We run paid rides in shopping centres and small parks, and our visitors are tired of coin-operated cars. We want an animatronic dinosaur that one person can ride while it moves, 60 a year, with the first units open to the public next season.

1. It carries a rider of up to 100 kg. The seat bears 1500 N at rest.
2. People will misuse it. It must survive 1000 N sitting on the tail, 600 N hanging on the neck and a rider pulling back with 400 N.
3. The body sways and rocks gently, 3 to 6 degrees each way. The head turns at least 15 degrees each way. It also nods, blinks and opens its mouth, and its arms and tail move.
4. It stands taller than 1.8 m, with the seat no higher than 1.6 m.
5. A child gets on without being lifted, by steps no higher than 280 mm. They bear 1000 N, and a 300 N sideways push as someone crosses to the seat.
6. Everything, sound included, stays within 3.0 x 1.8 m and under 2.5 m while moving.
7. Supply is 230 V, 1200 W. No mains voltage in anything that a rider sits on.
8. It works outdoors in rain, and its joints must not trap fingers.
9. Rides last 3 to 10 minutes and are paid by card. Staff can stop it from either side, and the seat is level for getting on.
10. The complete ride weighs no more than 160 kg. Floors are concrete and M12 anchors are allowed.
11. Staff can reach the drives for repair.
12. It is a middle-priced product: solid, not a showpiece.

The maker is a general attractions builder with metal, wood, plastics, textile, paint and electronics shops, and the usual outside suppliers for castings, mouldings, machining and bought drives.

The designer's answer:

**Where the body pivots**

The rider decides the layout. I put the seat at 1443 mm and take the rider's centre of mass 200 mm above it. An upright, two-legged animal with a crest reaches 2088 mm on a base of only 1250 x 480 mm.

I could rock the whole figure on a platform at floor level. At 4 degrees of sway the seat would then move about 100 mm to each side, beside people stepping across. I pivot the body at the hips instead, with roll at 920 mm and pitch at 1000 mm. The seat now moves 37 mm to each side, and the legs are plain columns. The feet are staggered, one forward and one back.

A welded gimbal joins pelvis and trunk, on two UCP206 pillow blocks per axis. The frame is S235 tube and laser-cut plate. Aluminium would be lighter, but 6082 drops to roughly 125 MPa beside its welds, and the tail alone needs more than that. Sixty a year suits sawn tube, flat plates and bent rod in welding jigs. 

**Motors that never reverse**

Linear actuators could drive the body. Pitch would need a 40 mm stroke 22 times a minute all day, and a failed limit switch would drive it into its stops. I use gear motors that turn one way, each with a crank, a rod and a lever. The crank fixes the range: asin(15/210) = 4.1 degrees of roll, asin(20/222) = 5.2 of pitch, asin(35/101) = 20 of neck turn.

Pitch is the hard axis. The rider sits 160 mm behind it and 643 mm above it: 981 N x 0.160 + 981 N x 0.643 x sin 5.2° = 214 N m. I rate it at 280 to cover inertia and the body's own imbalance. A 200 W motor at 1800 rpm has 1.06 N m; with 80:1, a lever ratio of 11.1 and 40% efficiency it gives 377 N m. Roll needs 51 N m for the rider's height and 98 for a 100 mm lean. I rate it at 200, and 120:1 gives 713.

The others, as allowance against mid-stroke torque in N m, are neck 20/46, nod 20/37, jaw 3/6.6, lids 0.2/0.38, arms 8/27.5 and tail 15/47.5. Both arms share one shaft and one motor. The nod motor sits low in the neck and works through a long rod, which keeps its weight out of the head.

There are no brakes or encoders. Worm gears hold the pose, except at the lids, where friction does, and proximity switches at the two body cranks park the seat level. If a body rod fails, rubber buffers catch the trunk just beyond its range.

**Somebody will sit on the tail**

A 1000 N sitter at x = 800 is 370 mm behind the tail's pivot. The 25 mm shaft there sees 370 N m / 1530 mm³ = 242 MPa, at which mild steel yields. I use 42CrMo4 bar, sold quenched and tempered, with about 750 MPa yield. The fillet under its collar is R1, the most that the bearing's bore corner clears. The two UCFL205 units, with ball rows 128 mm apart, take 370/0.128 = 2.9 kN each, against a static rating of 7.8. The vertical tube behind the pivot sees 302 N m / 2120 mm³ = 142 MPa.

The same sitter is 920 mm behind the pitch axis, so the pitch rod carries 920/0.222 = 4.1 kN. That bends the gimbal's rear arm with about 717 N m. In 38 mm square tube with a 2.4 wall this would be 196 MPa before any twist. With a 4.76 wall it is 127. Only this arm and the post under it get the heavy wall. The roll bearings, 206 mm apart, see about 5.4 kN at the rear one, within a UCP206's static rating of about 11 kN.

A child hanging on the neck is milder: 600 N x 95 mm = 57 N m. The rider's handhold is a loop of 14.3 mm rod, bent by 400 N x 151 mm over two legs to 106 MPa.

**A skin without gaps**

Sponge carved by hand under silicone would cost days on every unit. At 60 a year I can pay for moulds, so the skin is self-skinning polyurethane foam, moulded in halves and glued to rod hoops, leg columns and arm bones. Each half must draw from a two-part mould, so it is split near its widest line.

Overlapping foam at the joints would open and close on fingers. I leave gaps in the foam and close them with 1 mm silicone-coated stretch knit, glued only at its ends. Haunches and shoulders move with the trunk, with room inside for the leg columns and arm bones.

A belly hatch 670 mm long, held by three screws, opens the way to the trunk's drives. For a drive in neck or head, a sleeve is opened along its seam and sewn again.

**The way up hides the controls**

The stair is an artificial rock. Its 4 mm polyethylene shell is rotomoulded, because laying up fibreglass 60 times is slow. The shell carries nobody. Under each tread, 12 mm plywood lies on two bars of 19 mm tube: 1000 N in the middle of one bar is 1000 x 307/4 / 560 mm³ = 137 MPa. The side rails over the control box are worse off, as they carry posts of the top tread: 1000 N over one post gives up to 1000 x 210 x 251/461 / 560 mm³ = 204 MPa. That is too near S235's yield, so these rails need a thicker wall.

The stair and its controls weigh about 38 kg. A 300 N push at 1110 mm is 333 N m, and the stair's weight resists with under 100, so alone it would tip. Two floor ties bolt it to the figure's base. Even the weaker way, over the figure's side, tipping the pair then takes about 146 x 9.81 x 0.24 + 38 x 9.81 x 0.99 = 710 N m.

The mains enters only a drawer in the rock, with a 30 mA breaker and a 24 V, 50 A supply. One 16 mm cable crosses the floor, climbs inside the right leg behind the column and branches from junction boxes, with slack at each joint. Three latching stop buttons are in series with the contactor's coil. Two are on the rock, one on each flank, but they would leave staff on the figure's free side with none. The third stands there on a post, behind the rider's leg and about 120 mm clear of the moving body. The post is 38 mm square tube with a 3 wall, and 300 N at the button bends it to 300 x 831 / 4300 mm³ = 58 MPa. Its 6 mm cable crosses the floor behind the base and climbs inside it.

**Building it**

Base, legs and gimbal are welded and bolted up first, with the two body motors. The trunk frame comes on with the neck, arm and tail motors already in it. Neck, head and tail follow. Then come ribs, cables and a run of the bare frame under load. Foam, sleeves and the bought pony saddle go on after that, then the rock with its control drawer. The stop post is bolted to the base last, as it would stand in the way of the trunk.

**Against the brief**

- Rider and seat: the drives carry 100 kg by calculation. The 1500 N seat load is to be tested.
- Misuse: to be tested. My highest estimates in the figure's S235 are 151 MPa in the tail's upper plate and about 160 at the top of the trunk post. The tail sitter also puts 4.1 kN x 20 mm = 82 N m on the pitch reducer, far more than it drives with, so its holding strength needs proof.
- Motion: met, with 4.1 and 5.2 degrees for the body (3 to 6 asked) and 20 for the head (at least 15). All the other listed motions are driven.
- Height and seat: met, 2.09 m (over 1.8) and 1.44 m (at most 1.6).
- Steps: height met, 250 mm at most against 280. The seat is 323 mm above the top tread. The tread load and push are to be tested. The lowest tread is about 200 mm deep, like the next, as 150 would hold only half of an adult's shoe. Getting on safely: missed. There is no handrail, and about 170 mm of open gap remains beside the stirrup. An attendant must help small children for now; a trial with rail and flap in place must show that none needs lifting onto the seat. The stair needs a handrail along its far flank and round the front of the top tread. A folding flap must close the gap, and a switch must keep the ride still until it is up. The frame, not the shell, must carry rail and flap, in heavier tube: 300 N on a rail 900 mm above the tread would put 300 x 900 / 560 mm³ = 482 MPa on one 19 mm post. How the posts pass through the shell, and how the frame below takes their moment, has to be worked out.
- Space: met, about 2.6 x 1.7 m and 2.23 m high in motion, speaker and stop post included, against 3.0 x 1.8 and 2.5 m.
- Supply: about 780 W at 24 V when running. The mains draw, with the supply's losses, is to be tested. No mains in the figure: met.
- Rain: to be tested. Fingers: the joints are covered except at jaw and eyelids, and the jaw's tip can close with about 40 N at mid-stroke before it cuts out, and more near the end. Missed there: jaw and lids must close through soft springs instead of stiff links. The springs' stiffness has to be worked out, and the force on a finger is to be tested.
- Ride time, card and level seat: provided; the timing and parking are to be tested. Stops from either side: met, with a button on each flank of the rock and one on the figure's free side.
- Mass: missed. My sum is 190 kg, before handrail, flap, thicker side rails and springs. With steel at 160 MPa no cheap cut saves 30 kg, so I ask the buyer: is more allowed if figure, stair and stop post travel apart, at about 146, 38 and 4 kg plus those additions?
- Floor: M12 anchors fit the base and M8 ones the two ties, and I ask for them at every site. The base is levelled with shims.
- Repair: to be tested. The hatch reaches the trunk's drives, but keel rod and ribs cross it, and the body motors must come out past them. In neck and head it costs a resewn seam, and the head's drives lie beyond a close foam joint.
- Price: not costed. Parts and hours at 60 a year have to be priced before release.

The pivot shafts are welded to their flanges, and this steel cracks if welded cold. They are preheated to 250 °C, and the first ones are crack-tested.

The model that follows doesn't have the handrail, the flap with its switch, the stair's thicker side rails or the soft springs yet. They hold up its release, and so does the buyer's answer on the mass, so an opening next season isn't assured.

design.py (build123d, millimetres) builds the pieces and their assembly, and ends with product, the parts list, where each made piece names the folder of its shop programs. Part 1 of 6:

FILE: design.py
"""Ride-on animatronic crested dinosaur: a welded steel skeleton with eight crank-driven axes under a foam skin, and its rock stair."""
import copy
import functools
import math
import random
from bisect import bisect
from collections import namedtuple
from itertools import accumulate, product as grid

from build123d import *


# ---------------------------------------------------------------- axes (x, z); x runs toward the tail, -y is the animal's left
HIP_X, ROLL_Z, PITCH_Z = -120, 920, 1000
NECK_X, TAIL_X = -780, 430
NOD, JAW, EYE, SHOULDER = (-875, 1680), (-1215, 1725), (-1123, 1866), (-630, 1010)
LEG_Y, ARM_Y, EYE_Y = 200, 216, 70
BASE_X, BASE_L, BASE_W, BASE_H, BASE_T = -850, 1250, 480, 76.2, 38.1

# ---------------------------------------------------------------- skin
# A row is a section between two points of the outline: (x, z, x, z, half width, fullness, place of the widest line).
BODY = [
    (1041, 686, 1035, 672, 6, 2, 0.5), (1034, 706, 1018, 674, 15, 2, 0.5), (1012, 734, 985, 683, 24, 2, 0.5), (955, 775, 925, 703, 36, 2, 0.5),
    (810, 866, 790, 740, 62, 2, 0.5), (680, 950, 670, 768, 92, 2, 0.5), (560, 1032, 560, 772, 125, 2.1, 0.5), (440, 1118, 440, 748, 160, 2.2, 0.5),
    (320, 1192, 320, 715, 192, 2.2, 0.5), (180, 1265, 180, 678, 220, 2.3, 0.5), (20, 1332, 20, 680, 238, 2.3, 0.5), (-130, 1366, -130, 700, 248, 2.3, 0.5),
    (-280, 1371, -290, 735, 250, 2.3, 0.5), (-420, 1358, -450, 778, 238, 2.3, 0.5), (-530, 1336, -600, 830, 214, 2.3, 0.5), (-600, 1325, -710, 915, 182, 2.3, 0.5),
    (-645, 1335, -790, 1060, 152, 2.3, 0.5), (-675, 1362, -880, 1215, 122, 2.3, 0.5), (-705, 1410, -935, 1345, 102, 2.3, 0.5), (-738, 1500, -953, 1455, 92, 2.3, 0.5),
    (-765, 1640, -968, 1545, 90, 2.3, 0.5), (-788, 1760, -988, 1590, 95, 2.3, 0.5), (-850, 1862, -1020, 1607, 103, 2.4, 0.52), (-965, 1940, -1065, 1610, 108, 2.6, 0.55),
    (-1090, 1955, -1130, 1617, 104, 2.8, 0.58), (-1200, 1925, -1215, 1634, 90, 2.8, 0.62), (-1290, 1872, -1290, 1644, 74, 2.8, 0.66), (-1350, 1835, -1345, 1662, 66, 2.7, 0.7),
    (-1400, 1803, -1396, 1694, 65, 2.6, 0.74), (-1431, 1772, -1427, 1702, 55, 2.6, 0.75), (-1447, 1744, -1444, 1701, 36, 2.4, 0.65), (-1454, 1724, -1453, 1706, 12, 2, 0.5)]
TAIL_ROWS, TRUNK_ROWS, NECK_ROWS, NAPE_ROWS, HEAD_ROWS = (0, 8), (4, 19), (16, 24), (19, 25), (20, 31)  # the stretch of BODY that each piece is cut from
CREST = [(-1372, 1790, -960, 1790, 48, 2.2, 0.5), (-1334, 1860, -965, 1860, 62, 2.2, 0.5), (-1314, 1915, -990, 1920, 61, 2.2, 0.5), (-1305, 1965, -1028, 1968, 53, 2.2, 0.5),
         (-1290, 2010, -1060, 2012, 44, 2.2, 0.5), (-1262, 2050, -1090, 2052, 34, 2.1, 0.5), (-1224, 2077, -1126, 2078, 20, 2, 0.5), (-1188, 2088, -1162, 2088, 5, 2, 0.5)]
HAUNCH = [(-140, 1060, 285, 1000, 98, 1.6, 0.5), (-50, 1135, 245, 1095, 58, 1.6, 0.5), (60, 1172, 140, 1165, 12, 2, 0.5)]
FOOT_X = {"left": -52, "right": 327}
FOOT = [(-87, 77, 87, 77, 82, 2.6, 0.5), (-81, 130, 81, 130, 79, 2.6, 0.5), (-68, 200, 78, 200, 70, 2.4, 0.5)]
SHANK = {"left": [(-110, 270, 42, 270, 68, 2.3, 0.5), (-112, 330, 57, 330, 70, 2.2, 0.5), (-148, 400, 42, 410, 74, 2.2, 0.5), (-193, 480, 27, 490, 82, 2.2, 0.5),
                  (-234, 590, 12, 600, 92, 2.2, 0.5), (-243, 700, 27, 690, 102, 2.1, 0.5), (-222, 820, 135, 780, 110, 1.9, 0.45), (-190, 940, 240, 880, 112, 1.7, 0.47)],
         "right": [(242, 262, 400, 305, 68, 2.3, 0.5), (160, 340, 320, 420, 72, 2.2, 0.5), (30, 440, 230, 540, 82, 2.2, 0.5), (-80, 540, 175, 630, 92, 2.2, 0.5),
                   (-150, 670, 165, 705, 102, 2.1, 0.5), (-205, 815, 190, 790, 110, 1.9, 0.45), (-190, 940, 245, 880, 112, 1.7, 0.47)]}
LEG = {leg: [(x + a, b, x + c, *rest) for a, b, c, *rest in FOOT] + SHANK[leg] + HAUNCH for leg, x in FOOT_X.items()}
SHANK_ROWS, KNEE_ROWS, HAUNCH_ROWS = {"left": (0, 7), "right": (0, 6)}, {"left": (5, 8), "right": (4, 8)}, {"left": (7, 13), "right": (5, 12)}
ARM = [(-622, 1168, -578, 1168, 8, 2, 0.5), (-680, 1120, -520, 1125, 38, 1.7, 0.5), (-728, 1040, -495, 1040, 68, 1.8, 0.5), (-738, 960, -505, 950, 78, 2, 0.5),
       (-724, 880, -552, 870, 68, 2.2, 0.5), (-716, 810, -578, 780, 58, 2.2, 0.5), (-720, 772, -598, 690, 55, 2.2, 0.5), (-736, 753, -652, 634, 54, 2.2, 0.5),
       (-773, 748, -753, 640, 52, 2.2, 0.5), (-828, 750, -823, 662, 45, 2.2, 0.5), (-870, 757, -870, 678, 43, 2.3, 0.5), (-912, 770, -908, 688, 63, 2.8, 0.5),
       (-935, 768, -928, 696, 69, 3, 0.5), (-947, 763, -942, 702, 68, 3.2, 0.5)]
SHOULDER_ROWS, UPPER_ARM_ROWS, FOREARM_ROWS = (0, 5), (3, 7), (4, 13)
JAW_ROWS = [(-1262, 1730, -1222, 1640, 40, 3.5, 0.3), (-1303, 1718, -1252, 1629, 43, 3.2, 0.25), (-1342, 1675, -1290, 1603, 43, 2.8, 0.2), (-1378, 1635, -1332, 1581, 39, 2.5, 0.2),
            (-1396, 1606, -1366, 1576, 28, 2.3, 0.3), (-1392, 1587, -1384, 1579, 9, 2, 0.5)]
# Fingers, toes and claws point toward -x from their own origins
FINGER = [(0, 20, 0, -20, 20, 2, 0.5), (-24, 21, -22, -20, 20, 2, 0.5), (-50, 23, -40, -22, 22, 2, 0.5), (-72, 8, -54, -27, 20, 2, 0.5), (-85, -4, -64, -31, 17, 2, 0.5)]
HAND_CLAW = [(0, 16, 0, -16, 16, 2, 0.5), (-18, 13, -15, -15, 14, 2, 0.5), (-34, 4, -28, -14, 9, 2, 0.5), (-46, -10, -43, -15, 3, 2, 0.5)]
TOE = [(x, high, x, -high - 2, half, 3, 0.5) for x, high, half in ((-35, 165, 26), (-70, 140, 35), (-95, 98, 40), (-122, 82, 41), (-148, 58, 35))]
TOE_CLAW = [(0, 56, 0, -12, 33, 2.4, 0.7), (-18, 44, -18, -10, 30, 2.4, 0.7), (-34, 26, -34, -7, 20, 2.3, 0.65), (-43, 9, -43, -3, 7, 2, 0.5)]
FINGERS = [(-922, -38, 733, 15), (-932, 0, 736, 0), (-922, 38, 733, -15)]  # x, y from the arm's middle, z, splay
THUMB, TOE_SPLAY = (-888, 0, 690), (-38, 0, 38)
ARMPIT, SHOULDER_TOP, GROIN_Z = (-538, 960), 1130, 780  # the pieces of shoulder and haunch end here, before they get too thin to mould
# Swells (x, z, half length, half breadth, slope, height), folds (line, half breadth, depth), wrinkles (x, z of their centre, first and last radius, pitch, depth)
BODY_RELIEF = dict(
    swells=[(-615, 1125, 250, 165, 48, 50), (-330, 1010, 230, 150, 80, 8), (170, 1085, 270, 190, -25, 40), (-760, 1000, 150, 60, 110, -10), (-800, 1430, 260, 80, 103, 9),
            (-1120, 1926, 165, 40, 8, 22), (-1148, 1868, 80, 52, 5, -22), (-1078, 1868, 60, 34, 90, 9), (-1005, 1880, 45, 55, 0, -7), (-1060, 1730, 150, 80, 8, 12),
            (-1125, 1795, 100, 30, 5, 4), (-1300, 1835, 130, 32, 38, 9), (-1398, 1772, 30, 14, 38, -9), (-1270, 1780, 80, 40, 38, -6)],
    folds=[([(-990, 1720), (-925, 1645), (-888, 1540), (-872, 1400), (-850, 1280), (-780, 1120)], 24, 12), ([(-500, 880), (-450, 1040), (-425, 1190), (-330, 1290)], 36, 10),
           ([(-540, 890), (-260, 825)], 28, 7), ([(-660, 1335), (-735, 1150)], 20, 5), ([(-1300, 1692), (-1100, 1682), (-1005, 1690), (-950, 1745)], 20, 4),
           ([(400, 805), (560, 835), (700, 815), (960, 715)], 24, 8)],
    wrinkles=[(-1350, 1690, 60, 140, 19, 1.6)])
CREST_RELIEF = dict(wrinkles=[(-1160, 1830, 110, 250, 19, 1.8)])
LEG_RELIEF = {"left": dict(swells=[(10, 320, 70, 55, 90, 9), (-110, 560, 190, 70, 105, 9)], wrinkles=[(-150, 250, 30, 130, 26, 2)]),
              "right": dict(swells=[(370, 270, 70, 55, 120, 9), (80, 540, 190, 70, 135, 9)], wrinkles=[(225, 240, 30, 130, 26, 2)])}
ARM_RELIEF = dict(swells=[(-655, 950, 110, 70, 85, 8)], folds=[([(-740, 772), (-690, 745), (-640, 700)], 14, 6), ([(-725, 1005), (-665, 1058), (-570, 1045)], 14, 3)],
                  wrinkles=[(-790, 700, 90, 170, 24, 1.5)], step=8)
SKIN_STEP = 12  # folds and wrinkles are sculpted; the fine grain of scales is left to the paint
# The skin is closed over the joints by sleeves of silicone-coated stretch knit. Each is glued only at its ends, and stretches or wrinkles between them
SLEEVE_T, SLEEVE_GRIP, SLEEVE_LAP = 1, 0.5, 18
NECK_GAP, KNEE_GAP, UPPER_ARM_GAP = (1362, 1440), (530, 640), (798, 864)  # the heights between which the foam is left out under a sleeve
NAPE_TILT, NAPE_SLEEVE, TAIL_SLEEVE = 52, (5, 180), (480, 660)  # over the foam's two ball joints: from the nod axis at that tilt, and along x
BOND = -0.5  # haunches and shoulders are glued to the trunk, pressed so far into it
SEAM, NOD_BALL, TAIL_BALL = 2, 158, (175, 205, 935)  # the ball joints and their running gap
HEAD_SECTOR = [NOD, (-1500, 1211), (-1500, 2150), (-600, 2150), (-600, 1840)]  # where the head's skin lies, beyond the ball of the neck
MOUTH = [(-1480, 1640), (-1480, 1700), (-1440, 1714), (-1385, 1729), (-1355, 1724), (-1338, 1706), (-1336, 1685), (-1350, 1640)]
PALATE, JAW_TOP, JAW_SLOT = ((-1432, 1718), (-1300, 1758)), ((-1396, 1600), (-1296, 1712)), 47
LINING_T, PALATE_T = 3, 10
# The rooms inside the skin. Trunk: (x, bottom, top, half width); neck: (z, front, back, half width); tail: (x, z, radius)
TRUNK_ROOM = [(-816, 1140, 1300, 45), (-750, 1040, 1300, 95), (-690, 945, 1285, 125), (-540, 850, 1297, 170), (-380, 797, 1318, 205), (-220, 757, 1318, 214), (-60, 725, 1318, 209),
              (20, 716, 1282, 203), (160, 714, 1217, 188), (300, 745, 1153, 160), (440, 784, 1076, 124), (540, 805, 1004, 92), (640, 806, 944, 62)]
NECK_ROOM = [(1340, -905, -700, 68), (1375, -912, -722, 66), (1490, -932, -762, 66), (1600, -968, -790, 66)]
TAIL_ROOM = [(560, 902, 98), (640, 872, 73), (720, 841, 56), (800, 810, 39), (850, 791, 28)]
NOD_ROOM = [(-972, 1622), (-945, 1596), (-800, 1596), (-815, 1720), (-900, 1790), (-1040, 1830), (-1060, 1690), (-1000, 1640)]
SKULL_WAY, SKULL_WAY_Y = [(-1040, 1626), (-960, 1622), (-880, 1781), (-1040, 1855)], 39  # the skull's plates swing in it, through the lips of the neck's ball
SKULL_ROOM = [(-990, 1665), (-960, 1800), (-1050, 1898), (-1140, 1898), (-1250, 1815), (-1300, 1764), (-1240, 1690)]
SKULL_PADS = [((-1045, 1755), 44), ((-1175, 1820), 36)]  # bosses of foam that are glued to the skull's plates: centre, diameter
LEG_WINDOW, LEG_POCKET = [(-180, 775), (5, 775), (5, 882), (-180, 882)], [(-152, 680), (60, 680), (5, 882), (-186, 882), (-181, 782), (-152, 750)]
HAUNCH_ROOM = {"left": [(-184, 630), (-52, 630), (-68, 884), (-170, 884)], "right": [(-70, 630), (158, 630), (-22, 884), (-170, 884), (-170, 780)]}  # the haunch rocks round its column in it
HAUNCH_ROOM_HALF, LEG_POCKET_Y = 50, 144
# The belly hatch in plan, from the chest to behind the hips: it opens the way to every drive in the trunk
HATCH, HATCH_TOP = [(-520, 140), (-275, 140), (-225, 85), (150, 85)], 930
HATCH_SCREW_X, HATCH_BOSS, HATCH_WASHER = (-460, -170, 90), (12.7, 26), (6.4, 30, 1.5)

# ---------------------------------------------------------------- saddle and tack
SADDLE = [(-143, 1490, -143, 1455, 14, 2, 0.5), (-122, 1503, -122, 1390, 52, 2.2, 0.75), (-55, 1473, -55, 1370, 88, 2.4, 0.75), (40, 1443, 40, 1365, 108, 2.8, 0.6), (140, 1455, 140, 1365, 126, 2.8, 0.55),
          (205, 1476, 205, 1368, 122, 2.6, 0.45), (240, 1474, 240, 1395, 92, 2.4, 0.45), (256, 1458, 256, 1432, 36, 2, 0.5)]
FLAP = [(-128, 1412), (-122, 1340), (-104, 1265), (-62, 1190), (10, 1136), (105, 1128), (146, 1180), (128, 1260), (128, 1330), (150, 1412)]
FLAP_BOW, FLAP_T, FLAP_SLOT = [(88, 1406), (205, 1276), (278, 1120)], 4, (0, 1312, 24, 38)  # (y, z) of its inside
PAD = [(-178, 1376, -178, 1360, 8, 2, 0.5), (-160, 1384, -160, 1340, 22, 2.4, 0.5), (-70, 1398, -70, 1322, 24, 2.4, 0.55), (40, 1396, 40, 1292, 24, 2.4, 0.55), (90, 1365, 90, 1280, 12, 2, 0.5)]
SADDLE_Z, SADDLE_BOLTS, SADDLE_BOLT_X, PAD_Y = 1381, (170, 70), 85, 94  # four M8 on 170 x 70
SADDLE_TREE, SADDLE_WELL, SADDLE_PLUG_Z = 6, 15, (1448, 1462)  # the bolts go in from above, down plugged wells to the steel tree
SADDLE_STUDS, FLAP_RIVET, POMMEL_RING = [(-91, 66, 1430), (118, 118, 1402)], (-76, 224, 1247), (-142, 50, 1422)
GRAB_X, GRAB_W, GRAB_TOP, GRAB_D = -176, 124, 1540, 14.287
GIRTH, CRUPPER, STRAP_T = (-176, 0.37, 44), (360, 0, 26), 3  # x at the height of the pitch axis, lean, width
GIRTH_RING, CRUPPER_BUCKLE, SADDLE_RING = (-147, 254.5, 1078), (360, 176, 1050), (238, 50, 1374)
CRUPPER_LINE = [CRUPPER_BUCKLE, (349, 168, 1090), (324, 145, 1155), (SADDLE_RING[0] + 2, SADDLE_RING[1] + 2, SADDLE_RING[2] - 24)]
STIRRUP, STIRRUP_W, STIRRUP_H = (-122, 305, 1075), 132, 108
LEATHER = [(-72, 188, 1298), (-90, 238, 1200), (-112, 287, 1120), (-122, 305, 1078)]

# ---------------------------------------------------------------- rock stair
ROCK_Y, ROCK_WALL = 750, 4
ROCK_BEDS = [(120, -560, 810, 255), (370, -539, 610, 234), (620, -518, 410, 213), (870, -497, 200, 192), (1120, -476, -20, 171)]  # top, front, rear, half width
ROCK_LAYER, ROCK_FACET, ROCK_CRAG, ROCK_CORNER, ROCK_EDGE, ROCK_COVE, ROCK_CRACK = 32, 64, 6, 125, 11, 9, 228
ROCK_NEAR, ROCK_SWELL = (255, 234), 0.45  # toward the ride each bed juts out from the second width to the first, above this share of its height: that flank stands plumb
ROCK_SOCKETS, PANEL_HOLE = [(-335, 168), (-330, 45), (-200, 162)], 22.5
STOP_BUTTONS, CARD_READER = [((-290, 985), 1), ((-320, 930), -1)], ((-200, 985), 1)  # a stop button on each flank
ROCK_RIM, TIE_NOTCH = 20, (44, 22)  # what is left of its floor, and the notches for the ties
ROCK_GLANDS = [((610, 35), 1), ((565, 35), 1), ((500, 35), -1)]  # mains cord, speaker lead, cable to the stop post
MOTION_SOCKET, MOTION_HOLE, MOTION_HOLES = ((610, 62), -1), 45, (39.7, 39.7)  # MIL-DTL-5015, shell 28
DOOR_AT, DOORWAY, DOOR, DOOR_SCREWS, RIVET_HOLE = (-120, 245), (356, 160, 20), (414, 190, 12), (386, 120), 7  # in the far flank, the front of the control box
SPEAKER_AT = (-372, 1170)
# Under each tread lies a plywood deck on two bars of a tube frame, which two ties on the floor bolt to the ride's base
DECK_T, DECK_INSET, DECK_NOSE = 12, 24, 70
DECK_REBATE, DECK_REBATE_X = 1.5, [bed[2] + ROCK_COVE + 11 for bed in ROCK_BEDS[1:]]  # under the foot of the next riser, where the moulding is uneven inside
STAIR_X, STAIR_Y = [*(bed[2] - DECK_NOSE for bed in ROCK_BEDS), -350], (-185, 122)  # the uprights: one pair behind each tread's nose, and one in front
TREAD_SCREW, TREAD_SCREW_Y = (4.8, 25, 9.3), (-140, 77)  # diameter, length, head
TIE_X, TIE_BOLT_Z, TIE_ANCHOR = (STAIR_X[5], STAIR_X[3]), 48, 150  # each tie has a hole for an M8 floor anchor, in the open
STAIR_BRACE_Z, BOX_RAIL_Z, BOX_SLIDE_X = 600, 144, 158
# The control box is a drawer, clear of the wet ground. Everything that the attendant works is on its door
BOX, COVER_SKIRT, COVER_EAVE, BOX_BEND = (340, 340, 135), 22, 6, 1.5
SUPPLY_AT, SUPPLY_HOLES, BOARD_AT, BOARD, BOARD_HOLES, STANDOFF = (-38, -96), (150, 50), (-46, 42), (190, 130, 2.4), (180, 120), 12
CONTACTOR_AT, EARTH_AT, RAIL_GEAR_HOLES = (125, -90), (110, 60), 92
FUSE_AT, FUSE_HOLES, COVER_EARTH_AT, COVER_SCREWS = (110, 0), [(-15, 0), (15, 0)], (110, 20), [(-120, 123), (120, 123)]
FILTERS_AT, FILTER_WINDOW, FILTER_HOLES = [(-108, -4), (108, -4)], (92, 92, 2), (103, 103)  # on the door, seen from outside: the fan and its outlet
BREAKER_AT, BREAKER_WINDOW, TIME_KNOB_AT = (15, -4), (38, 82, 2), (-32, -4)
GLAND_Z, GLAND_HOLE, LARGE_GLAND_HOLE = 100, 20.5, 25.5
GLAND_X, LARGE_GLAND_X = (-140, -100, -60, -20, 20, 60, 140), 100  # in the back: stop buttons, card reader, the three sockets, speaker, mains; motion cable
# On the board: the plugs of the eight motors, the supply's terminal, and the other plugs
MOTOR_PLUGS, SUPPLY_TERMINAL = [(x, -58) for x in range(-42, 64, 15)], (86, -22)
PLUGS = {"home": (-68, -58), "stop": (-87, -42), "card": (-87, -26), "coin": (-87, -10), "sensor": (-87, 6), "remote": (-87, 22), "speaker": (-87, 38),
         "time": (30, 58), "fan": (46, 58), "coil": (87, 42), "logic": (87, 26)}

# ---------------------------------------------------------------- stock
T1, T2, T3, T5, T6, T8, T10, T13, T16 = 1.21, 1.52, 3.04, 4.76, 6.35, 7.94, 9.53, 12.7, 15.88  # sheet and plate
BASE_TUBE, LEG_TUBE, TUBE, SQUARE = (BASE_H, BASE_T, 2.4), (50.8, 50.8, 3), (50.8, 38.1, 2.4), (38.1, 38.1, 2.4)  # width, height, wall
HEAVY_TUBE, HEAVY_SQUARE = (76.2, SQUARE[1], T5), (*SQUARE[:2], T5)
NECK_TUBE = TAIL_TUBE = (31.75, 31.75, 2)
STAIR_TUBE, TIE_TUBE, ARM_TUBE = (19.05, 19.05, 1.6), (38.1, 19.05, 1.6), (25.4, 2)
RIB_D, STRINGER_D, WELD_GAP, LEAD_IN, CAP_VENT = 6.35, 5, 0.15, 0.5, 5
CLEAR = {3: 3.4, 4: 4.5, 5: 5.5, 6: 6.6, 8: 9, 10: 11, 12: 13}  # clearance holes
Run = namedtuple("Run", "section length start end place")  # a sawn length along its own x; start and end: the cuts' slant


def chain(section, points, first=None, last=None, y=0):
    """Mitred lengths along a line in x, z. first, last: the direction square to the end cuts (0 along x, 90 upright), if they aren't square."""
    ways = [math.degrees(math.atan2(b[1] - a[1], b[0] - a[0])) for a, b in zip(points, points[1:])]
    cuts = [ways[0] if first is None else first, *((a + b) / 2 for a, b in zip(ways, ways[1:])), ways[-1] if last is None else last]
    return [Run(section, math.dist(a, b), way - start, way - end, Pos(a[0], y, a[1]) * Rot(0, -way, 0)) for a, b, way, start, end in zip(points, points[1:], ways, cuts, cuts[1:])]


def across(section, x, z, half):
    return Run(section, 2 * half, 0, 0, Pos(x, -half, z) * Rot(0, 0, 90))


# ---------------------------------------------------------------- base, legs, pelvis
RAIL_Y, END_X, CROSS_X = (BASE_W - BASE_T) / 2, (BASE_X + BASE_T / 2, BASE_X + BASE_L - BASE_T / 2), -177
BASE_RAIL, BASE_END = Run(BASE_TUBE, BASE_L - BASE_T, 45, -45, None), Run(BASE_TUBE, BASE_W - BASE_T, 45, -45, None)
BASE_CROSS = Run(BASE_TUBE, BASE_W - 2 * BASE_T, 0, 0, None)
# The base stands on its rails, and is shimmed under them. Each lug has a 14 mm hole for an M12 floor anchor, and a nut for a castor's stem, which a short bolt keeps clean
LUG, LUG_Z, LUG_BOLT_AT, ANCHOR_AT = 104, 12, (66, 66), (28, 80)
# The third stop button stands on a post at the figure's free side, which is bolted to the near rail. The post's foot is open, for the cable and for water
STOP_TUBE, STOP_AT, STOP_ARM_Z, STOP_BOX_Z, STOP_SCREW = (38.1, 38.1, 3), (345, -355, 30), 50, 900, 28
STOP_FLANGE, STOP_BOLTS, STOP_FACE = (104, 68, 6), (80, 44), -BASE_W / 2 - T10 - T8
STOP_ARM, STOP_POST = (Run(STOP_TUBE, length, 0, 0, None) for length in (STOP_FACE - STOP_AT[1] - STOP_TUBE[0] / 2, 910))
LOOM_D = 16
LOOM_WAY = [(340, 122), (430, 122), (430, 150), (390, 156), (373, 190), (373, 270), (148, 545), (120, 545), (340, 262)]  # in the foam of the right leg
LEG_SIDE = {"left": -1, "right": 1}
FOOT_PLATE, FOOT_BOLTS, FOOT_DRAIN, FOOT_TOP = (130, 100, 17), (96, 68), 40, BASE_H + 2 * T13
PILLOW_H, PILLOW_BOLTS, PILLOW_FOOT, PILLOW_RING = 42.9, 121, 16, (15.9, 22.2)  # pillow block UCP206
PAD_SIZE, PAD_WINDOW = (166, 44), (80, 20)
PELVIS_Z = ROLL_Z - PILLOW_H - T16  # the top of the pelvis plate
BEAM_Z = PELVIS_Z - T10 - LEG_TUBE[1] / 2
HIP = (HIP_X, BEAM_Z - LEG_TUBE[1] / 2)
LEG_LINE = {"left": [(FOOT_X["left"], FOOT_TOP), (FOOT_X["left"], 340), (HIP_X, 640), HIP], "right": [(FOOT_X["right"], FOOT_TOP), (FOOT_X["right"], 255), HIP]}
LEFT_ANKLE, LEFT_SHIN, LEFT_THIGH = chain(LEG_TUBE, LEG_LINE["left"], 90, 90, -LEG_Y)
HIP_SEAT, HIP_SEAT_X = (72, 60, 4), HIP_X + 5.5  # the right shin's slanted end is longer than the beam is wide: it is welded all round to this plate
RIGHT_FOOT, RIGHT_HOCK, _ = LEG_LINE["right"]
SHIN_TOP = (HIP_X + T3 * (RIGHT_HOCK[0] - HIP_X) / (HIP[1] - RIGHT_HOCK[1]), HIP[1] - T3)
RIGHT_ANKLE, RIGHT_SHIN = chain(LEG_TUBE, [RIGHT_FOOT, RIGHT_HOCK, SHIN_TOP], 90, 90, LEG_Y)
PELVIS_BEAM = across(LEG_TUBE, HIP_X, BEAM_Z, LEG_Y + 32)

# ---------------------------------------------------------------- gimbal and trunk frame
ROLL_BEARING_X, PITCH_BEARING_Y, STUB_COLLAR = 103, 140, 12
HALF = SQUARE[0] / 2
ROLL_TUBE, = chain(SQUARE, [(HIP_X + s * (ROLL_BEARING_X - PILLOW_RING[0] - STUB_COLLAR), ROLL_Z) for s in (-1, 1)])
# The post stands under both pitch tube and rear arm. Post and rear arm have heavy walls, which take the pitch drive's moment
GIMBAL_POST = Run(HEAVY_TUBE, PITCH_Z - ROLL_Z - 2 * HALF, 0, 0, Pos(HIP_X - HALF + HEAVY_TUBE[0] / 2, 0, ROLL_Z + HALF) * Rot(0, -90, 0) * Rot(90, 0, 0))
PITCH_TUBE = across(SQUARE, HIP_X, PITCH_Z, PITCH_BEARING_Y - PILLOW_RING[0] - STUB_COLLAR)
ROLL_LEVER_X = HIP_X - 100
FRONT_ARM, = chain(SQUARE, [(ROLL_LEVER_X, PITCH_Z), (HIP_X - HALF, PITCH_Z)])
REAR_ARM, = chain(HEAVY_SQUARE, [(HIP_X + HALF, PITCH_Z), (HIP_X + 195, PITCH_Z)])
BUFFER, BUFFER_AT, STOP_BAR_W = (30, 15), 65, 40
YOKE_Z = PITCH_Z + PILLOW_H + T16
YOKE = across(SQUARE, HIP_X, YOKE_Z + HALF, PITCH_BEARING_Y + PAD_SIZE[1] / 2)
SPINE_LINE = [(-700, 1249), (-400, 1296), (-60, 1296), (350, 1105)]
FRONT_SPINE, MIDDLE_SPINE, REAR_SPINE = chain(TUBE, SPINE_LINE, 0, 0)
CHEST_X, RUMP_X, SADDLE_POST_X, RIB_X = -541, 326, (-96, 100), (-690, -540, -380, -220, 20, 160, 300)
STRINGER_Z = 1075


def spine(x, face=0):
    """The height of the spine's middle (0), top (1) or underside (-1) at x, and its slope."""
    (a, b), (c, d) = next(pair for pair in zip(SPINE_LINE, SPINE_LINE[1:]) if x <= pair[1][0])
    slope = math.atan2(d - b, c - a)
    return b + (x - a) * math.tan(slope) + face * TUBE[1] / 2 / math.cos(slope), math.degrees(slope)


def post(x, z, face):
    """An upright between the height z and a face of the spine."""
    meets, slope = spine(x, face)
    return chain(TUBE, [(x, z), (x, meets)], None, 90 + slope)[0] if face < 0 else chain(TUBE, [(x, meets), (x, z)], 90 + slope)[0]


# ---------------------------------------------------------------- drives: each motor turns a crank, and a rod rocks the link's lever
class Linkage:
    """A centred crank-rocker in the plane of its motor's face, whose origin lies on the link's axis.
    toward: the direction of the crank's centre; hand: the side on which the lever stands; motor: the way the motor's can points; drawn: the lever's angle from its middle."""

    def __init__(self, origin, z, x, lever, crank, rod, toward, hand, motor, face, drawn=0):
        self.plane, self.lever, self.crank, self.rod, self.motor, self.face = Plane(origin, x_dir=x, z_dir=z), lever, crank, rod, motor, face
        swing, chord = math.degrees(math.asin(crank / lever)), math.sqrt(lever ** 2 - crank ** 2)
        self.range = [math.ceil(-swing - drawn - 0.01), math.floor(swing - drawn + 0.01)]
        self.centre = self.polar(math.hypot(chord, rod), toward)
        self.lever_angle = toward + hand * math.degrees(math.atan2(rod, chord)) + drawn
        self.pin = self.polar(lever, self.lever_angle)
        reach = (self.pin - self.centre).length
        self.crank_angle = self.angle(self.pin - self.centre) + hand * math.degrees(math.acos((crank ** 2 + reach ** 2 - rod ** 2) / (2 * crank * reach)))
        self.throw = self.centre + self.polar(crank, self.crank_angle)
        self.rod_angle = self.angle(self.pin - self.throw)

    def twin(self):
        """A second rod and lever on the same crank pin, turned half round about the crank's centre: this lever rocks the other way."""
        other = copy.copy(self)
        other.plane, other.throw = Plane(self.spot(2 * self.centre), x_dir=-self.plane.x_dir, z_dir=self.plane.z_dir), 2 * self.centre - self.throw
        reach = other.throw.length
        other.lever_angle = self.angle(other.throw) + math.degrees(math.acos((self.lever ** 2 + reach ** 2 - self.rod ** 2) / (2 * self.lever * reach)))
        other.pin = self.polar(self.lever, other.lever_angle)
        other.rod_angle = self.angle(other.pin - other.throw)
        return other

    @staticmethod
    def polar(r, angle):
        return Vector(r, 0).rotate(Axis.Z, angle)

    @staticmethod
    def angle(v):
        return math.degrees(math.atan2(v.Y, v.X))

    def place(self, point=(0, 0), height=0, angle=0):
        return self.plane.location * Pos(*tuple(point)[:2], height) * Rot(0, 0, angle)

    def spot(self, point=(0, 0), height=0):
        return [round(v, 3) for v in self.place(point, height).position]

    def on_motor(self, point=(0, 0), height=0):
        return self.place(self.centre, 0, self.motor) * Pos(*point, height)

    def on_crank(self, height=0):
        return self.place(self.centre, self.face + height, self.crank_angle)

    def on_rod(self, height, way=0):
        return self.place(self.throw, self.face + height, self.rod_angle) * Pos(way, 0, 0)


ROD_END = {12: (16, 12, 30, 50, 19), 8: (12, 9, 22, 36, 13)}  # PHS: ball's width, eye's width and diameter, length, shank
ROD_SPACER = {12: (18, 6), 8: (13, 4)}  # diameter, length: it lifts the rod end's shank and lock nut clear of the crank
WASHER = {14: (15, 28, 2.5), 12: (13, 24, 2.5)}  # ISO 7089
BODY_CRANK = (68, 22, 48, 39, 36)  # disc's diameter and length, hub's diameter and length, depth of the bore for the reducer's 25 mm shaft and 8 mm key
END_BOLT_WELL = (14, 8.5)  # an M8 bolt draws the floor of that bore onto the shaft's end
BODY_FACE, PIVOT_FACE = T8 + TUBE[0] / 2 + HALF + T13, 18 + T13  # from the motor's face to the crank's
NECK_Z, TAIL_Z, PIVOT_SPAN = 1160, 850, 74  # the undersides of the lower bearing plates, and the room between two plates
UPPER_W = T10 + PIVOT_SPAN + T13  # from the motor's face to the top of the upper plate
NOD_HUB, NOD_SPACER, ARM_BARREL = (41, 58), (17, 3.2), (44, 116)  # diameter, length
SKULL_Y = NOD_HUB[1] / 2 + NOD_SPACER[1]
ROLL = Linkage((ROLL_LEVER_X - T13 - ROD_END[12][0] - 2 * ROD_SPACER[12][1] - BODY_FACE, 0, ROLL_Z), (1, 0, 0), (0, 1, 0), 210, 15, 150, 90, 1, -90, BODY_FACE)
PITCH = Linkage((HIP_X, HALF + T8, PITCH_Z), (0, -1, 0), (1, 0, 0), 222, 20, 140, 0, 1, 180, BODY_FACE)
NECK = Linkage((NECK_X, 0, NECK_Z), (0, 0, 1), (1, 0, 0), 101, 35, 140, -15, 1, 0, PIVOT_FACE)
TAIL = Linkage((TAIL_X, 0, TAIL_Z), (0, 0, 1), (-1, 0, 0), 112, 30, 120, 0, 1, 0, PIVOT_FACE)
ARMS = Linkage((SHOULDER[0], TUBE[0] / 2, SHOULDER[1]), (0, 1, 0), (-1, 0, 0), 96, 20, 150, 148, -1, -90, PIVOT_FACE)
HEAD = Linkage((NOD[0], NECK_TUBE[0] / 2, NOD[1]), (0, 1, 0), (-1, 0, 0), 72, 15, 250, -95, 1, 75, SKULL_Y + T3 - NECK_TUBE[0] / 2)
MOUTH_DRIVE = Linkage((JAW[0], SKULL_Y, JAW[1]), (0, 1, 0), (-1, 0, 0), 60, 13, 95, 163, -1, 180, 9 + T6, drawn=-10.5)
# Each lid hinges along x through its eye, across the line of sight. One crank between the eyes works both
LID_PLATE_X, LID_LEVER, LID_CRANK = 28, 12, 6  # behind the eyes' centres
LIDS = Linkage((EYE[0] + LID_PLATE_X, -EYE_Y, EYE[1]), (1, 0, 0), (0, 1, 0), LID_LEVER, LID_CRANK, math.sqrt(EYE_Y ** 2 - LID_LEVER ** 2 + LID_CRANK ** 2), 0, 1, 0, 7.3 + T5, drawn=-27)
RIGHT_LID = LIDS.twin()
BODY_MOTOR_HOLES = [tuple(Linkage.polar(42.5, a))[:2] for a in (45, 135, 225, 315)]  # worm reducer 050: four M8 on PCD 85, pilot 70
WIPER_HOLES = [tuple(Linkage.polar(25.4, a))[:2] for a in (60, 180, 300)]  # three M6 on PCD 50.8
SMALL_MOTOR_HOLES, LID_MOTOR_HOLES = [(x, y) for x in (-12, 30) for y in (-14, 14)], [(-8.5, 0), (8.5, 0)]  # 5840: four M4 on 42 x 28; 25GA: two M3, 17 apart
CRANK_TURN, CRANK_SCREW = {ROLL: 180, PITCH: 0}, (28.5, 21, -90)  # which of the disc's holes each rod takes; radius, height and angle of the set screw's top
HOME = {drive: drive.crank_angle + turn + CRANK_SCREW[2] for drive, turn in CRANK_TURN.items()}  # a home switch faces the set screw when the saddle is level
SWITCH_AT, SWITCH_W, SWITCH_GAP = 55, BODY_FACE - BODY_CRANK[1] - BODY_CRANK[3] + CRANK_SCREW[1], 1.5  # the radius of its tab, its height, and the gap that its nuts set
# The roll drive twists the front of the pelvis plate. A capped length of the base's tube under it takes that twist to the beam
OUTRIGGER, = chain(BASE_TUBE, [(x, PELVIS_Z - T10 - BASE_TUBE[1] / 2) for x in (ROLL.plane.origin.X - 5, HIP_X - LEG_TUBE[0] / 2)])
TRUNK_POST, CHEST_POST, RUMP_POST = post(HIP_X, YOKE_Z + SQUARE[1], -1), post(CHEST_X, 980, -1), post(RUMP_X, TAIL_Z + UPPER_W, -1)
FRONT_SADDLE_POST, REAR_SADDLE_POST = (post(x, SADDLE_Z, 1) for x in SADDLE_POST_X)

# ---------------------------------------------------------------- neck, head, arms, tail
PIVOT_D, FLANGE_BOLTS, FLANGE_EAR, FLANGE_H = 25, 99, 13, 35.7  # flange unit UCFL205: the tail bears a sitter, and the neck a child who hangs on it
PIVOT_FILLET = 1  # under the shaft's collar: the largest radius that the corner of a UC205 insert's bore clears
PIVOT_SPACER, PIVOT_SPACER_AT = Run(SQUARE, PIVOT_SPAN, 0, 0, None), (60, -32)
PIVOT_COLLAR, JOINT_FLANGE, JOINT_BOLTS, JOINT_PILOT = (34, 13), 80, 60, 20  # four M8 on 60 x 60, round a pilot
FLANGE_W = UPPER_W + FLANGE_H + PIVOT_COLLAR[1]
NECK_FOOT_Z, TAIL_FOOT_Z = NECK_Z + FLANGE_W + 2 * T8, TAIL_Z + FLANGE_W + T8
NECK_LEAN = math.atan2(NOD[1] - NECK_FOOT_Z, NOD[0] - NECK_X)
NECK_SPINE, = chain(NECK_TUBE, [(NECK_X, NECK_FOOT_Z), (NOD[0] - 26 * math.cos(NECK_LEAN), NOD[1] - 26 * math.sin(NECK_LEAN))], 90)
TAIL_DROP_X = TAIL_X + 68
TAIL_DROP, = chain(TAIL_TUBE, [(TAIL_DROP_X, 905), (TAIL_DROP_X, TAIL_FOOT_Z)])
TAIL_SPINE, = chain(TAIL_TUBE, [(TAIL_DROP_X + TAIL_TUBE[0] / 2, 930), (812, 802)], 0)
TAIL_SOCKET, TAIL_ROD = (31, 32, 24), (10, 205)  # diameter, length, depth of the hole; the glass-fibre rod
SKULL_SPACERS = [(-1268, 1778), (-1175, 1835), (-1020, 1812), (-1040, 1700)]
SKULL_SPACER_D, NOD_BOSS_D, CREST_LINE = 9.525, 15.875, [(-1262, 1960), (-1175, 2060), (-1080, 1960)]
JAW_BONE = [(-1292, 1686), (-1360, 1610), (-1348, 1598), (-1262, 1655)]
JAW_BUSH, LID_SLEEVE, JAW_HUB_D = (12, 15, 19, 2), (4, 6, 9, 4), 24  # bore, outside, flange's diameter and thickness
EYE_R, LID_R, LID_WALL, LID_SPAN, LOWER_LID_SPAN = 18, 20.4, 2.8, (35, 153), (-114, -24)  # degrees up from the line of sight; the upper lid comes down by 57
LOWER_LID_GAP = 5.5  # it stops so far short of the hinge, clear of the upper lid's hub
EYE_STEM, EYE_STEM_SIZE = 11, (5, 33)  # inboard of the lid's hinge; diameter, length
SKULL_TOP, LID_FLAG = 1844, 18  # the lid plate stands on the skull's plates; the lid switch faces a flag on the crank when the eyes are open
LID_ROOM = [(EYE[0] + LID_PLATE_X + x, z) for x, z in ((-7, SKULL_TOP - 4), (22, SKULL_TOP - 4), (22, 1892), (-7, 1892))]
ARM_LINE, ARM_HUB, ARM_SHAFT = [(0, 0), (-28, -305), (-275, -287)], (31.75, 34), (14.98, 2 * ARM_Y + 30)  # the hub: square bar, length
ARM_LEAN = math.degrees(math.atan2(-ARM_LINE[1][0], -ARM_LINE[1][1]))  # the upper arm from plumb; the three cross pins lie square to it
JAW_SPINDLE, LID_SPINDLE = (11.94, 85), (3.94, 21)
SHOULDER_POCKET = [(SHOULDER[0] + x, SHOULDER[1] + z) for x, z in ((-28, 28), (28, 28), (34, -150), (-62, -150))]  # the bone swings in it

JUNCTION, JUNCTION_SCREWS, JUNCTION_GLAND_Z, PELVIS_BOX_AT = (120, 80, 55), [(52, -32), (-52, 32)], 30, (HIP_X + 68, 9)  # junction boxes: length, width, height
GLAND_SIZES, GLAND_ROW = {16: (22, 20), 20: (27, 24), 25: (33, 28)}, (-39, -13, 13, 39)  # by thread: diameter, length


# ================================================================ sculpting
def flow(rows, step, span=None):
    """Rows at even steps on a smooth curve through the given ones; span keeps the stretch between two of them."""
    runs = [math.hypot((math.dist(a[:2], b[:2]) + math.dist(a[2:4], b[2:4])) / 2, a[4] - b[4]) for a, b in zip(rows, rows[1:])]
    rates = [[(v - u) / h for u, v in zip(a, b)] for a, b, h in zip(rows, rows[1:], runs)]
    slopes = [rates[0], *([(p * k + q * h) / (h + k) for p, q in zip(a, b)] for a, b, h, k in zip(rates, rates[1:], runs, runs[1:])), rates[-1]]
    marks = [0, *accumulate(runs)]
    first, last = (marks[i] for i in span or (0, -1))
    count, out = max(round((last - first) / step), 12), []
    for i in range(count + 1):
        s = first + (last - first) * i / count
        k = min(bisect(marks, s), len(runs)) - 1
        t, h = (s - marks[k]) / runs[k], runs[k]
        out.append([(1 + 2 * t) * (1 - t) ** 2 * a + t * (1 - t) ** 2 * h * p + t * t * (3 - 2 * t) * b + t * t * (t - 1) * h * q for a, b, p, q in zip(rows[k], rows[k + 1], slopes[k], slopes[k + 1])])
    return out


def arch(row, count):
    """Evenly spaced points (x, y, z) of half a section, each with its outward normal."""
    x0, z0, x1, z1, half, full, mid = row
    depth, fine = math.hypot(x1 - x0, z1 - z0), []
    for k in range(241):
        c, s = math.cos(k * math.pi / 240), math.sin(k * math.pi / 240) * (k < 240)
        r = (abs(c) ** full + s ** full) ** (-1 / full)
        fine.append((depth * (mid - r * c * (mid if c > 0 else 1 - mid)), half * r * s))
    run, ux, uz, out = [0, *accumulate(map(math.dist, fine, fine[1:]))], (x1 - x0) / depth, (z1 - z0) / depth, []
    for j in range(count + 1):
        k = min(bisect(run, run[-1] * j / count), 240) - 1
        (a, b), (c, d), h = fine[k], fine[k + 1], run[k + 1] - run[k]
        t = (run[-1] * j / count - run[k]) / h
        u, y = a + (c - a) * t, (b + (d - b) * t) * (j < count)
        out.append(((x0 + ux * u, y, z0 + uz * u), (ux * (b - d) / h, (c - a) / h, uz * (b - d) / h)))
    return out


def relief(x, z, swells=(), folds=(), wrinkles=()):
    """How far muscles, folds and wrinkles lift the flank at x, z."""
    lift = 0
    for cx, cz, long, broad, slope, height in swells:
        c, s = math.cos(math.radians(slope)), math.sin(math.radians(slope))
        lift += height * max(1 - (((x - cx) * c + (z - cz) * s) / long) ** 2 - (((z - cz) * c - (x - cx) * s) / broad) ** 2, 0) ** 2
    for line, broad, depth in folds:
        shares = [min(max(((x - a) * (c - a) + (z - b) * (d - b)) / ((c - a) ** 2 + (d - b) ** 2), 0), 1) for (a, b), (c, d) in zip(line, line[1:])]
        off = min(math.hypot(x - a - t * (c - a), z - b - t * (d - b)) for t, (a, b), (c, d) in zip(shares, line, line[1:]))
        ends = min(math.dist((x, z), line[0]), math.dist((x, z), line[-1]))
        lift -= depth * max(1 - (off / broad) ** 2, 0) ** 2 * min(ends / (4 * broad), 1)
    for cx, cz, first, last, pitch, depth in wrinkles:
        r = math.hypot(x - cx, z - cz)
        lift -= depth * (1 - math.cos(2 * math.pi * (r - first) / pitch)) / 2 * min(max((last - r) / pitch, 0), 1) * (r > first)
    return lift


def flank(rows, span=None, step=SKIN_STEP, grown=0, **details):
    """The points of one side of a sculpted form, section by section."""
    sections = flow(rows, step, span)
    count = max(round(max(1.2 * (math.dist(r[:2], r[2:4]) / 2 + r[4]) for r in sections) * 1.3 / step), 12)
    out = []
    for row in sections:
        points = []
        for j, (p, n) in enumerate(arch(row, count)):
            fade = min(max(n[1], 0) * 1.6, 1) ** 2 * (0 < j < count)
            points.append((p[0] + n[0] * grown, (p[1] + n[1] * grown + relief(p[0], p[2], **details) * fade * min(row[4] / 40, 1)) * (0 < j < count), p[2] + n[2] * grown))
        out.append(points)
    return out


def sculpt(rows, side=1, y=0, **how):
    """The solid half of a sculpted form, on one side of the plane at y; side 0 gives both."""
    wires = []
    for points in flank(rows, **how):
        arcs = [Edge.make_spline([(a, y + s * b, c) for a, b, c in points], parameters=list(range(len(points)))) for s in ((side,) if side else (1, -1))]
        wires.append(Wire(arcs + [Edge.make_line(arcs[0] @ 1, arcs[0] @ 0)] * abs(side)))
    return Solid.make_loft(wires)


def slab(outline, y0, y1):
    """An outline in x, z, drawn out from y0 to y1."""
    return Solid.extrude(Face(Wire.make_polygon([(x, y0, z) for x, z in outline])), (0, y1 - y0, 0))


def block(a, b):
    return Solid.make_box(*(abs(p - q) for p, q in zip(a, b)), Plane(tuple(map(min, a, b))))


def peg(a, b, d):
    return Solid.make_cylinder(d / 2, (Vector(b) - Vector(a)).length, Plane(a, z_dir=Vector(b) - Vector(a)))


def ball(at, r):
    """A sphere with its poles on y."""
    return Solid.make_sphere(r, Plane(at, x_dir=(0.8, 0, -0.6), z_dir=(0, 1, 0)))


def xz(point, y=0):
    return (point[0], y, point[1])


def at(origin, z=(0, 0, 1), x=None):
    return Location(Plane(origin, x_dir=x or ((1, 0, 0) if abs(Vector(z).normalized().X) < 0.9 else (0, 1, 0)), z_dir=z))


def oval(place, long, half):
    """A rib's outline: two half circles and two straights, long over all along the place's x."""
    return place * SlotOverall(max(long, 2 * half + 1), 2 * half).wire()


def carve(form, *rooms):
    with BuildPart() as part:
        add(form)
        for room in rooms:
            add(room, mode=Mode.SUBTRACT)
    return max(part.solids(), key=lambda s: s.volume)


def other_side(piece):
    return mirror(piece, Plane.XZ)


def tail_ball(grown):
    wide, high, z = TAIL_BALL
    with BuildPart() as part:
        with BuildSketch(Plane((TAIL_X, 0, z), x_dir=(0, 1, 0), z_dir=(1, 0, 0))):
            Ellipse(wide + grown, high + grown)
            split(bisect_by=Plane.YZ)
        revolve(axis=Axis((TAIL_X, 0, 0), (0, 0, 1)))
    return part.solid()


@functools.cache
def trunk_outside(grown):
    """What haunches, shoulders and saddle pads are hollowed to."""
    return sculpt(BODY, side=0, span=(6, 17), step=22, grown=grown, swells=BODY_RELIEF["swells"])


def layer(low, high):
    return block((-1500, -400, low), (1100, 400, high))


def sole(rows, **how):
    """A form whose underside is cut flat."""
    return sculpt(rows, side=0, **how) & block((-400, -200, 0), (400, 200, 400))


def along(line, lift=0):
    """The place on a line in x, z: origin at its start, x along it, z square to it."""
    way = (Vector(xz(line[1])) - Vector(xz(line[0]))).normalized()
    return at(xz(line[0]), way.cross(Vector(0, 1, 0)), way) * Pos(0, 0, lift)


# ================================================================ skin; each *_shape gives the outer form and the rooms that the mould's core leaves in it
def trunk_room():
    return Solid.make_loft([Plane.YZ.offset(x) * Pos(0, (low + high) / 2) * RectangleRounded(2 * half, high - low, 0.85 * half).wire() for x, low, high, half in TRUNK_ROOM], ruled=True)


def hatchway():
    return Solid.extrude(Face(Wire.make_polygon([(x, -y, 600) for x, y in HATCH] + [(x, y, 600) for x, y in HATCH[::-1]])), (0, 0, HATCH_TOP - 600))


def hatch_shape():
    """The washers press 1.5 into the floors of their wells before they seat on the bosses."""
    wells = [peg((x, 0, 600), (x, 0, z - 1.5), HATCH_WASHER[1] + 2) for x, _, z in hatch_seats()]
    form = carve(sculpt(BODY, side=0, span=(8, 15), **BODY_RELIEF) & hatchway(), *wells)
    drain = peg((45, 20, 650), (45, 20, 740), 10)
    return form, [trunk_room(), drain, *(peg((x, 0, 600), (x, 0, HATCH_TOP), HATCH_BOSS[0] + 1) for x in HATCH_SCREW_X)]


def trunk_shape():
    rear = block((TAIL_X + 20, -400, 600), (900, 10, 1300)) - tail_ball(0)
    form = carve(sculpt(BODY, -1, span=TRUNK_ROWS, **BODY_RELIEF), rear, block((-1100, -400, NECK_GAP[0]), (-625, 10, 1700)),
                 slab(LEG_POCKET, -400, -LEG_POCKET_Y), slab(SHOULDER_POCKET, -400, -ARM_Y + ARM_HUB[1] / 2 + 4))
    throat = peg((NECK_X, 0, 1205), (NECK_X, 0, 1400), 146)
    posts = [block((x - TUBE[1] / 2, -TUBE[0] / 2, 1200), (x + TUBE[1] / 2, 1, 1400)) for x in SADDLE_POST_X]
    return form, [trunk_room(), hatchway(), throat, *posts, slab(LEG_WINDOW, -400, 1), peg(xz(SHOULDER, 1), xz(SHOULDER, -400), 17)]


def neck_shape():
    form = carve(sculpt(BODY, -1, span=NECK_ROWS, **BODY_RELIEF), slab(HEAD_SECTOR, -300, 10) - ball(xz(NOD), NOD_BALL), layer(1000, NECK_GAP[1]))
    gullet = Solid.make_loft([oval(Pos((front + back) / 2, 0, z), back - front, half) for z, front, back, half in NECK_ROOM], ruled=True)
    return form, [gullet, slab(NOD_ROOM, -61, 1), slab(SKULL_WAY, -SKULL_WAY_Y, 1)]


def head_shape():
    with BuildPart() as part:
        add(sculpt(BODY, -1, span=HEAD_ROWS, **BODY_RELIEF))
        add(sculpt(CREST, -1, step=SKIN_STEP / 2, **CREST_RELIEF))
        add(slab(HEAD_SECTOR, -300, 10), mode=Mode.INTERSECT)
        add(slab(MOUTH, -300, 10), mode=Mode.SUBTRACT)
    slot = slab([(-1480, 1560), (-1480, 1708), *PALATE, (-1215, 1762), (-1208, 1560)], -JAW_SLOT, 1)
    socket = [ball(xz(EYE, -EYE_Y), EYE_R + 5), peg(xz(EYE, 1), xz(EYE, -EYE_Y + 4), 2 * EYE_R + 8), slab(LID_ROOM, -EYE_Y - 13, 1)]
    skull = carve(slab(SKULL_ROOM, -60, 1), *(peg(xz(p, -61), xz(p, -SKULL_Y - T3), d) for p, d in SKULL_PADS))
    return part.solid(), [ball(xz(NOD), NOD_BALL + SEAM), skull, slot, *socket]


def jaw_shape():
    form = carve(sculpt(JAW_ROWS, -1, step=8), along(JAW_TOP) * block((-50, -100, 0), (250, 10, 100)))
    return form, [at(xz(JAW, T3 / 2), (0, -1, 0)) * make_jaw_bone()]


def tail_shape():
    form = carve(sculpt(BODY, -1, span=TAIL_ROWS, **BODY_RELIEF), block((0, -400, 600), (TAIL_X + 25, 10, 1300)))
    room = Solid.make_loft([Wire.make_circle(r, Plane((x, 0, z), x_dir=(0, 1, 0), z_dir=(1, 0, 0))) for x, z, r in TAIL_ROOM], ruled=True)
    return form, [tail_ball(SEAM), room, TAIL_SPINE.place * peg((TAIL_SPINE.length, 0, 0), (TAIL_SPINE.length + TAIL_ROD[1] + 12, 0, 0), TAIL_ROD[0])]


def leg_half(leg, outer):
    """The side and the middle plane of a leg's outer or inner half."""
    return LEG_SIDE[leg] * (1 if outer else -1), LEG_SIDE[leg] * LEG_Y


def leg_shape(leg, outer):
    """Below the knee, glued to the column. The loom comes in at the right heel and runs up behind it."""
    y, half = LEG_SIDE[leg] * LEG_Y, LEG_TUBE[0] / 2
    line = [(FOOT_X[leg], 60), *LEG_LINE[leg][1:]]
    plates = extrude(Pos(FOOT_X[leg], y, 60) * RectangleRounded(FOOT_PLATE[0] + 2, FOOT_PLATE[1] + 2, FOOT_PLATE[2]), FOOT_TOP + 14 - 60)
    loom = [slab(LOOM_WAY, y - LOOM_D / 2 - 1, y + LOOM_D / 2 + 1)] * (leg == "right")
    form = sculpt(LEG[leg], *leg_half(leg, outer), span=SHANK_ROWS[leg], **LEG_RELIEF[leg]) & layer(0, KNEE_GAP[0])
    return form, [slab(band(line, half), y - half, y + half), plates, *loom]

def haunch_shape(leg, outer):
    """Above the knee, glued to the trunk: it rocks with it, clear of the column."""
    y = LEG_SIDE[leg] * LEG_Y
    outside, inside = (sculpt(LEG[leg], *leg_half(leg, half), span=HAUNCH_ROWS[leg], **LEG_RELIEF[leg]) for half in (True, False))
    room = slab(HAUNCH_ROOM[leg], y - HAUNCH_ROOM_HALF, y + HAUNCH_ROOM_HALF)
    if outer:
        return (outside & layer(KNEE_GAP[1], 1300)) + (inside & layer(GROIN_Z, 900)), [trunk_outside(BOND), room]
    return carve(inside & layer(KNEE_GAP[1], GROIN_Z), trunk_outside(BOND)), [room]


def arm_shape(outer):
    """From above the elbow to the hand, glued to the bone."""
    bone = Pos(*xz(SHOULDER, -ARM_Y)) * bent(arm_path(), ARM_TUBE[0])
    sockets = [place * peg((0, 0, 0), (-45, 0, 0), 2 * FINGER[0][4] - 1) for place in finger_places(-1)] + [thumb_place(-1) * peg((0, 0, 0), (-30, 0, 0), 2 * HAND_CLAW[0][4] - 1)]
    web = block((FINGERS[1][0] - 30, -ARM_Y - FINGERS[2][1], FINGERS[1][2] - 14), (FINGERS[1][0] - 1, -ARM_Y + FINGERS[2][1], FINGERS[1][2] + 8))
    return sculpt(ARM, -1 if outer else 1, -ARM_Y, span=FOREARM_ROWS, **ARM_RELIEF) & layer(500, UPPER_ARM_GAP[0]), [bone, *sockets, web]


def shoulder_shape(outer):
    """Glued to the trunk; hub and bone swing inside. The inner piece closes the armpit."""
    outside, inside = (sculpt(ARM, side, -ARM_Y, span=SHOULDER_ROWS, **ARM_RELIEF) for side in (-1, 1))
    deep, zone, armpit = ARM_HUB[1] / 2 + 4, layer(UPPER_ARM_GAP[1], SHOULDER_TOP), block((-800, -400, UPPER_ARM_GAP[1]), xz(ARMPIT))
    if outer:
        return (outside & zone) + (inside & (zone - armpit)), [trunk_outside(BOND), slab(SHOULDER_POCKET, -ARM_Y - deep, 0)]
    return carve(inside & armpit, trunk_outside(BOND)), [slab(SHOULDER_POCKET, -ARM_Y - deep, -ARM_Y + deep)]


def sleeve_shape(rows, zone, side=-1, y=0, **how):
    """The outside of half a sleeve, and the pad that it is stretched over."""
    outside, pad = (sculpt(rows, side, y, grown=grown - SLEEVE_GRIP, **how) for grown in (SLEEVE_T, 0))
    return outside & zone, [pad]


def lapped(gap):
    return layer(gap[0] - SLEEVE_LAP, gap[1] + SLEEVE_LAP)


def neck_sleeve_shape():
    return sleeve_shape(BODY, lapped(NECK_GAP), span=NECK_ROWS, **BODY_RELIEF)


def nape_sleeve_shape():
    return sleeve_shape(BODY, Pos(xz(NOD)) * Rot(0, -NAPE_TILT, 0) * block((-300, -200, NAPE_SLEEVE[0]), (300, 200, NAPE_SLEEVE[1])), span=NAPE_ROWS, **BODY_RELIEF)


def tail_sleeve_shape():
    return sleeve_shape(BODY, block((TAIL_SLEEVE[0], -300, 600), (TAIL_SLEEVE[1], 300, 1300)), span=TAIL_ROWS, **BODY_RELIEF)


def knee_sleeve_shape(leg, outer):
    return sleeve_shape(LEG[leg], lapped(KNEE_GAP), *leg_half(leg, outer), span=KNEE_ROWS[leg], **LEG_RELIEF[leg])


def arm_sleeve_shape(outer):
    return sleeve_shape(ARM, lapped(UPPER_ARM_GAP), -1 if outer else 1, -ARM_Y, span=UPPER_ARM_ROWS, **ARM_RELIEF)


def band(line, half):
    """The outline of a strip of that half width along a line in x, z, with level ends."""
    ways = [math.atan2(b[1] - a[1], b[0] - a[0]) for a, b in zip(line, line[1:])]
    cuts = [math.pi / 2, *((a + b) / 2 for a, b in zip(ways, ways[1:])), math.pi / 2]
    offs = [(-math.sin(c) * half / math.cos(c - w), math.cos(c) * half / math.cos(c - w)) for c, w in zip(cuts, ways + ways[-1:])]
    return [(x + u, z + v) for (x, z), (u, v) in zip(line, offs)] + [(x - u, z - v) for (x, z), (u, v) in zip(line, offs)][::-1]


def finger_places(side):
    return [Pos(x, side * ARM_Y + y, z) * Rot(0, 0, splay) * Rot(0, -6, 0) for x, y, z, splay in FINGERS]


def thumb_place(side):
    return Pos(THUMB[0], side * ARM_Y, THUMB[2]) * Rot(0, -65, 0)


def finger_tip():
    x0, z0, x1, z1 = FINGER[-1][:4]
    return at(((x0 + x1) / 2, 0, (z0 + z1) / 2), (x0 - x1, 0, z0 - z1), (z0 - z1, 0, x1 - x0))


def toe_places(leg):
    return [Pos(FOOT_X[leg], LEG_SIDE[leg] * LEG_Y, FOOT[0][1]) * Rot(0, 0, splay) for splay in TOE_SPLAY]
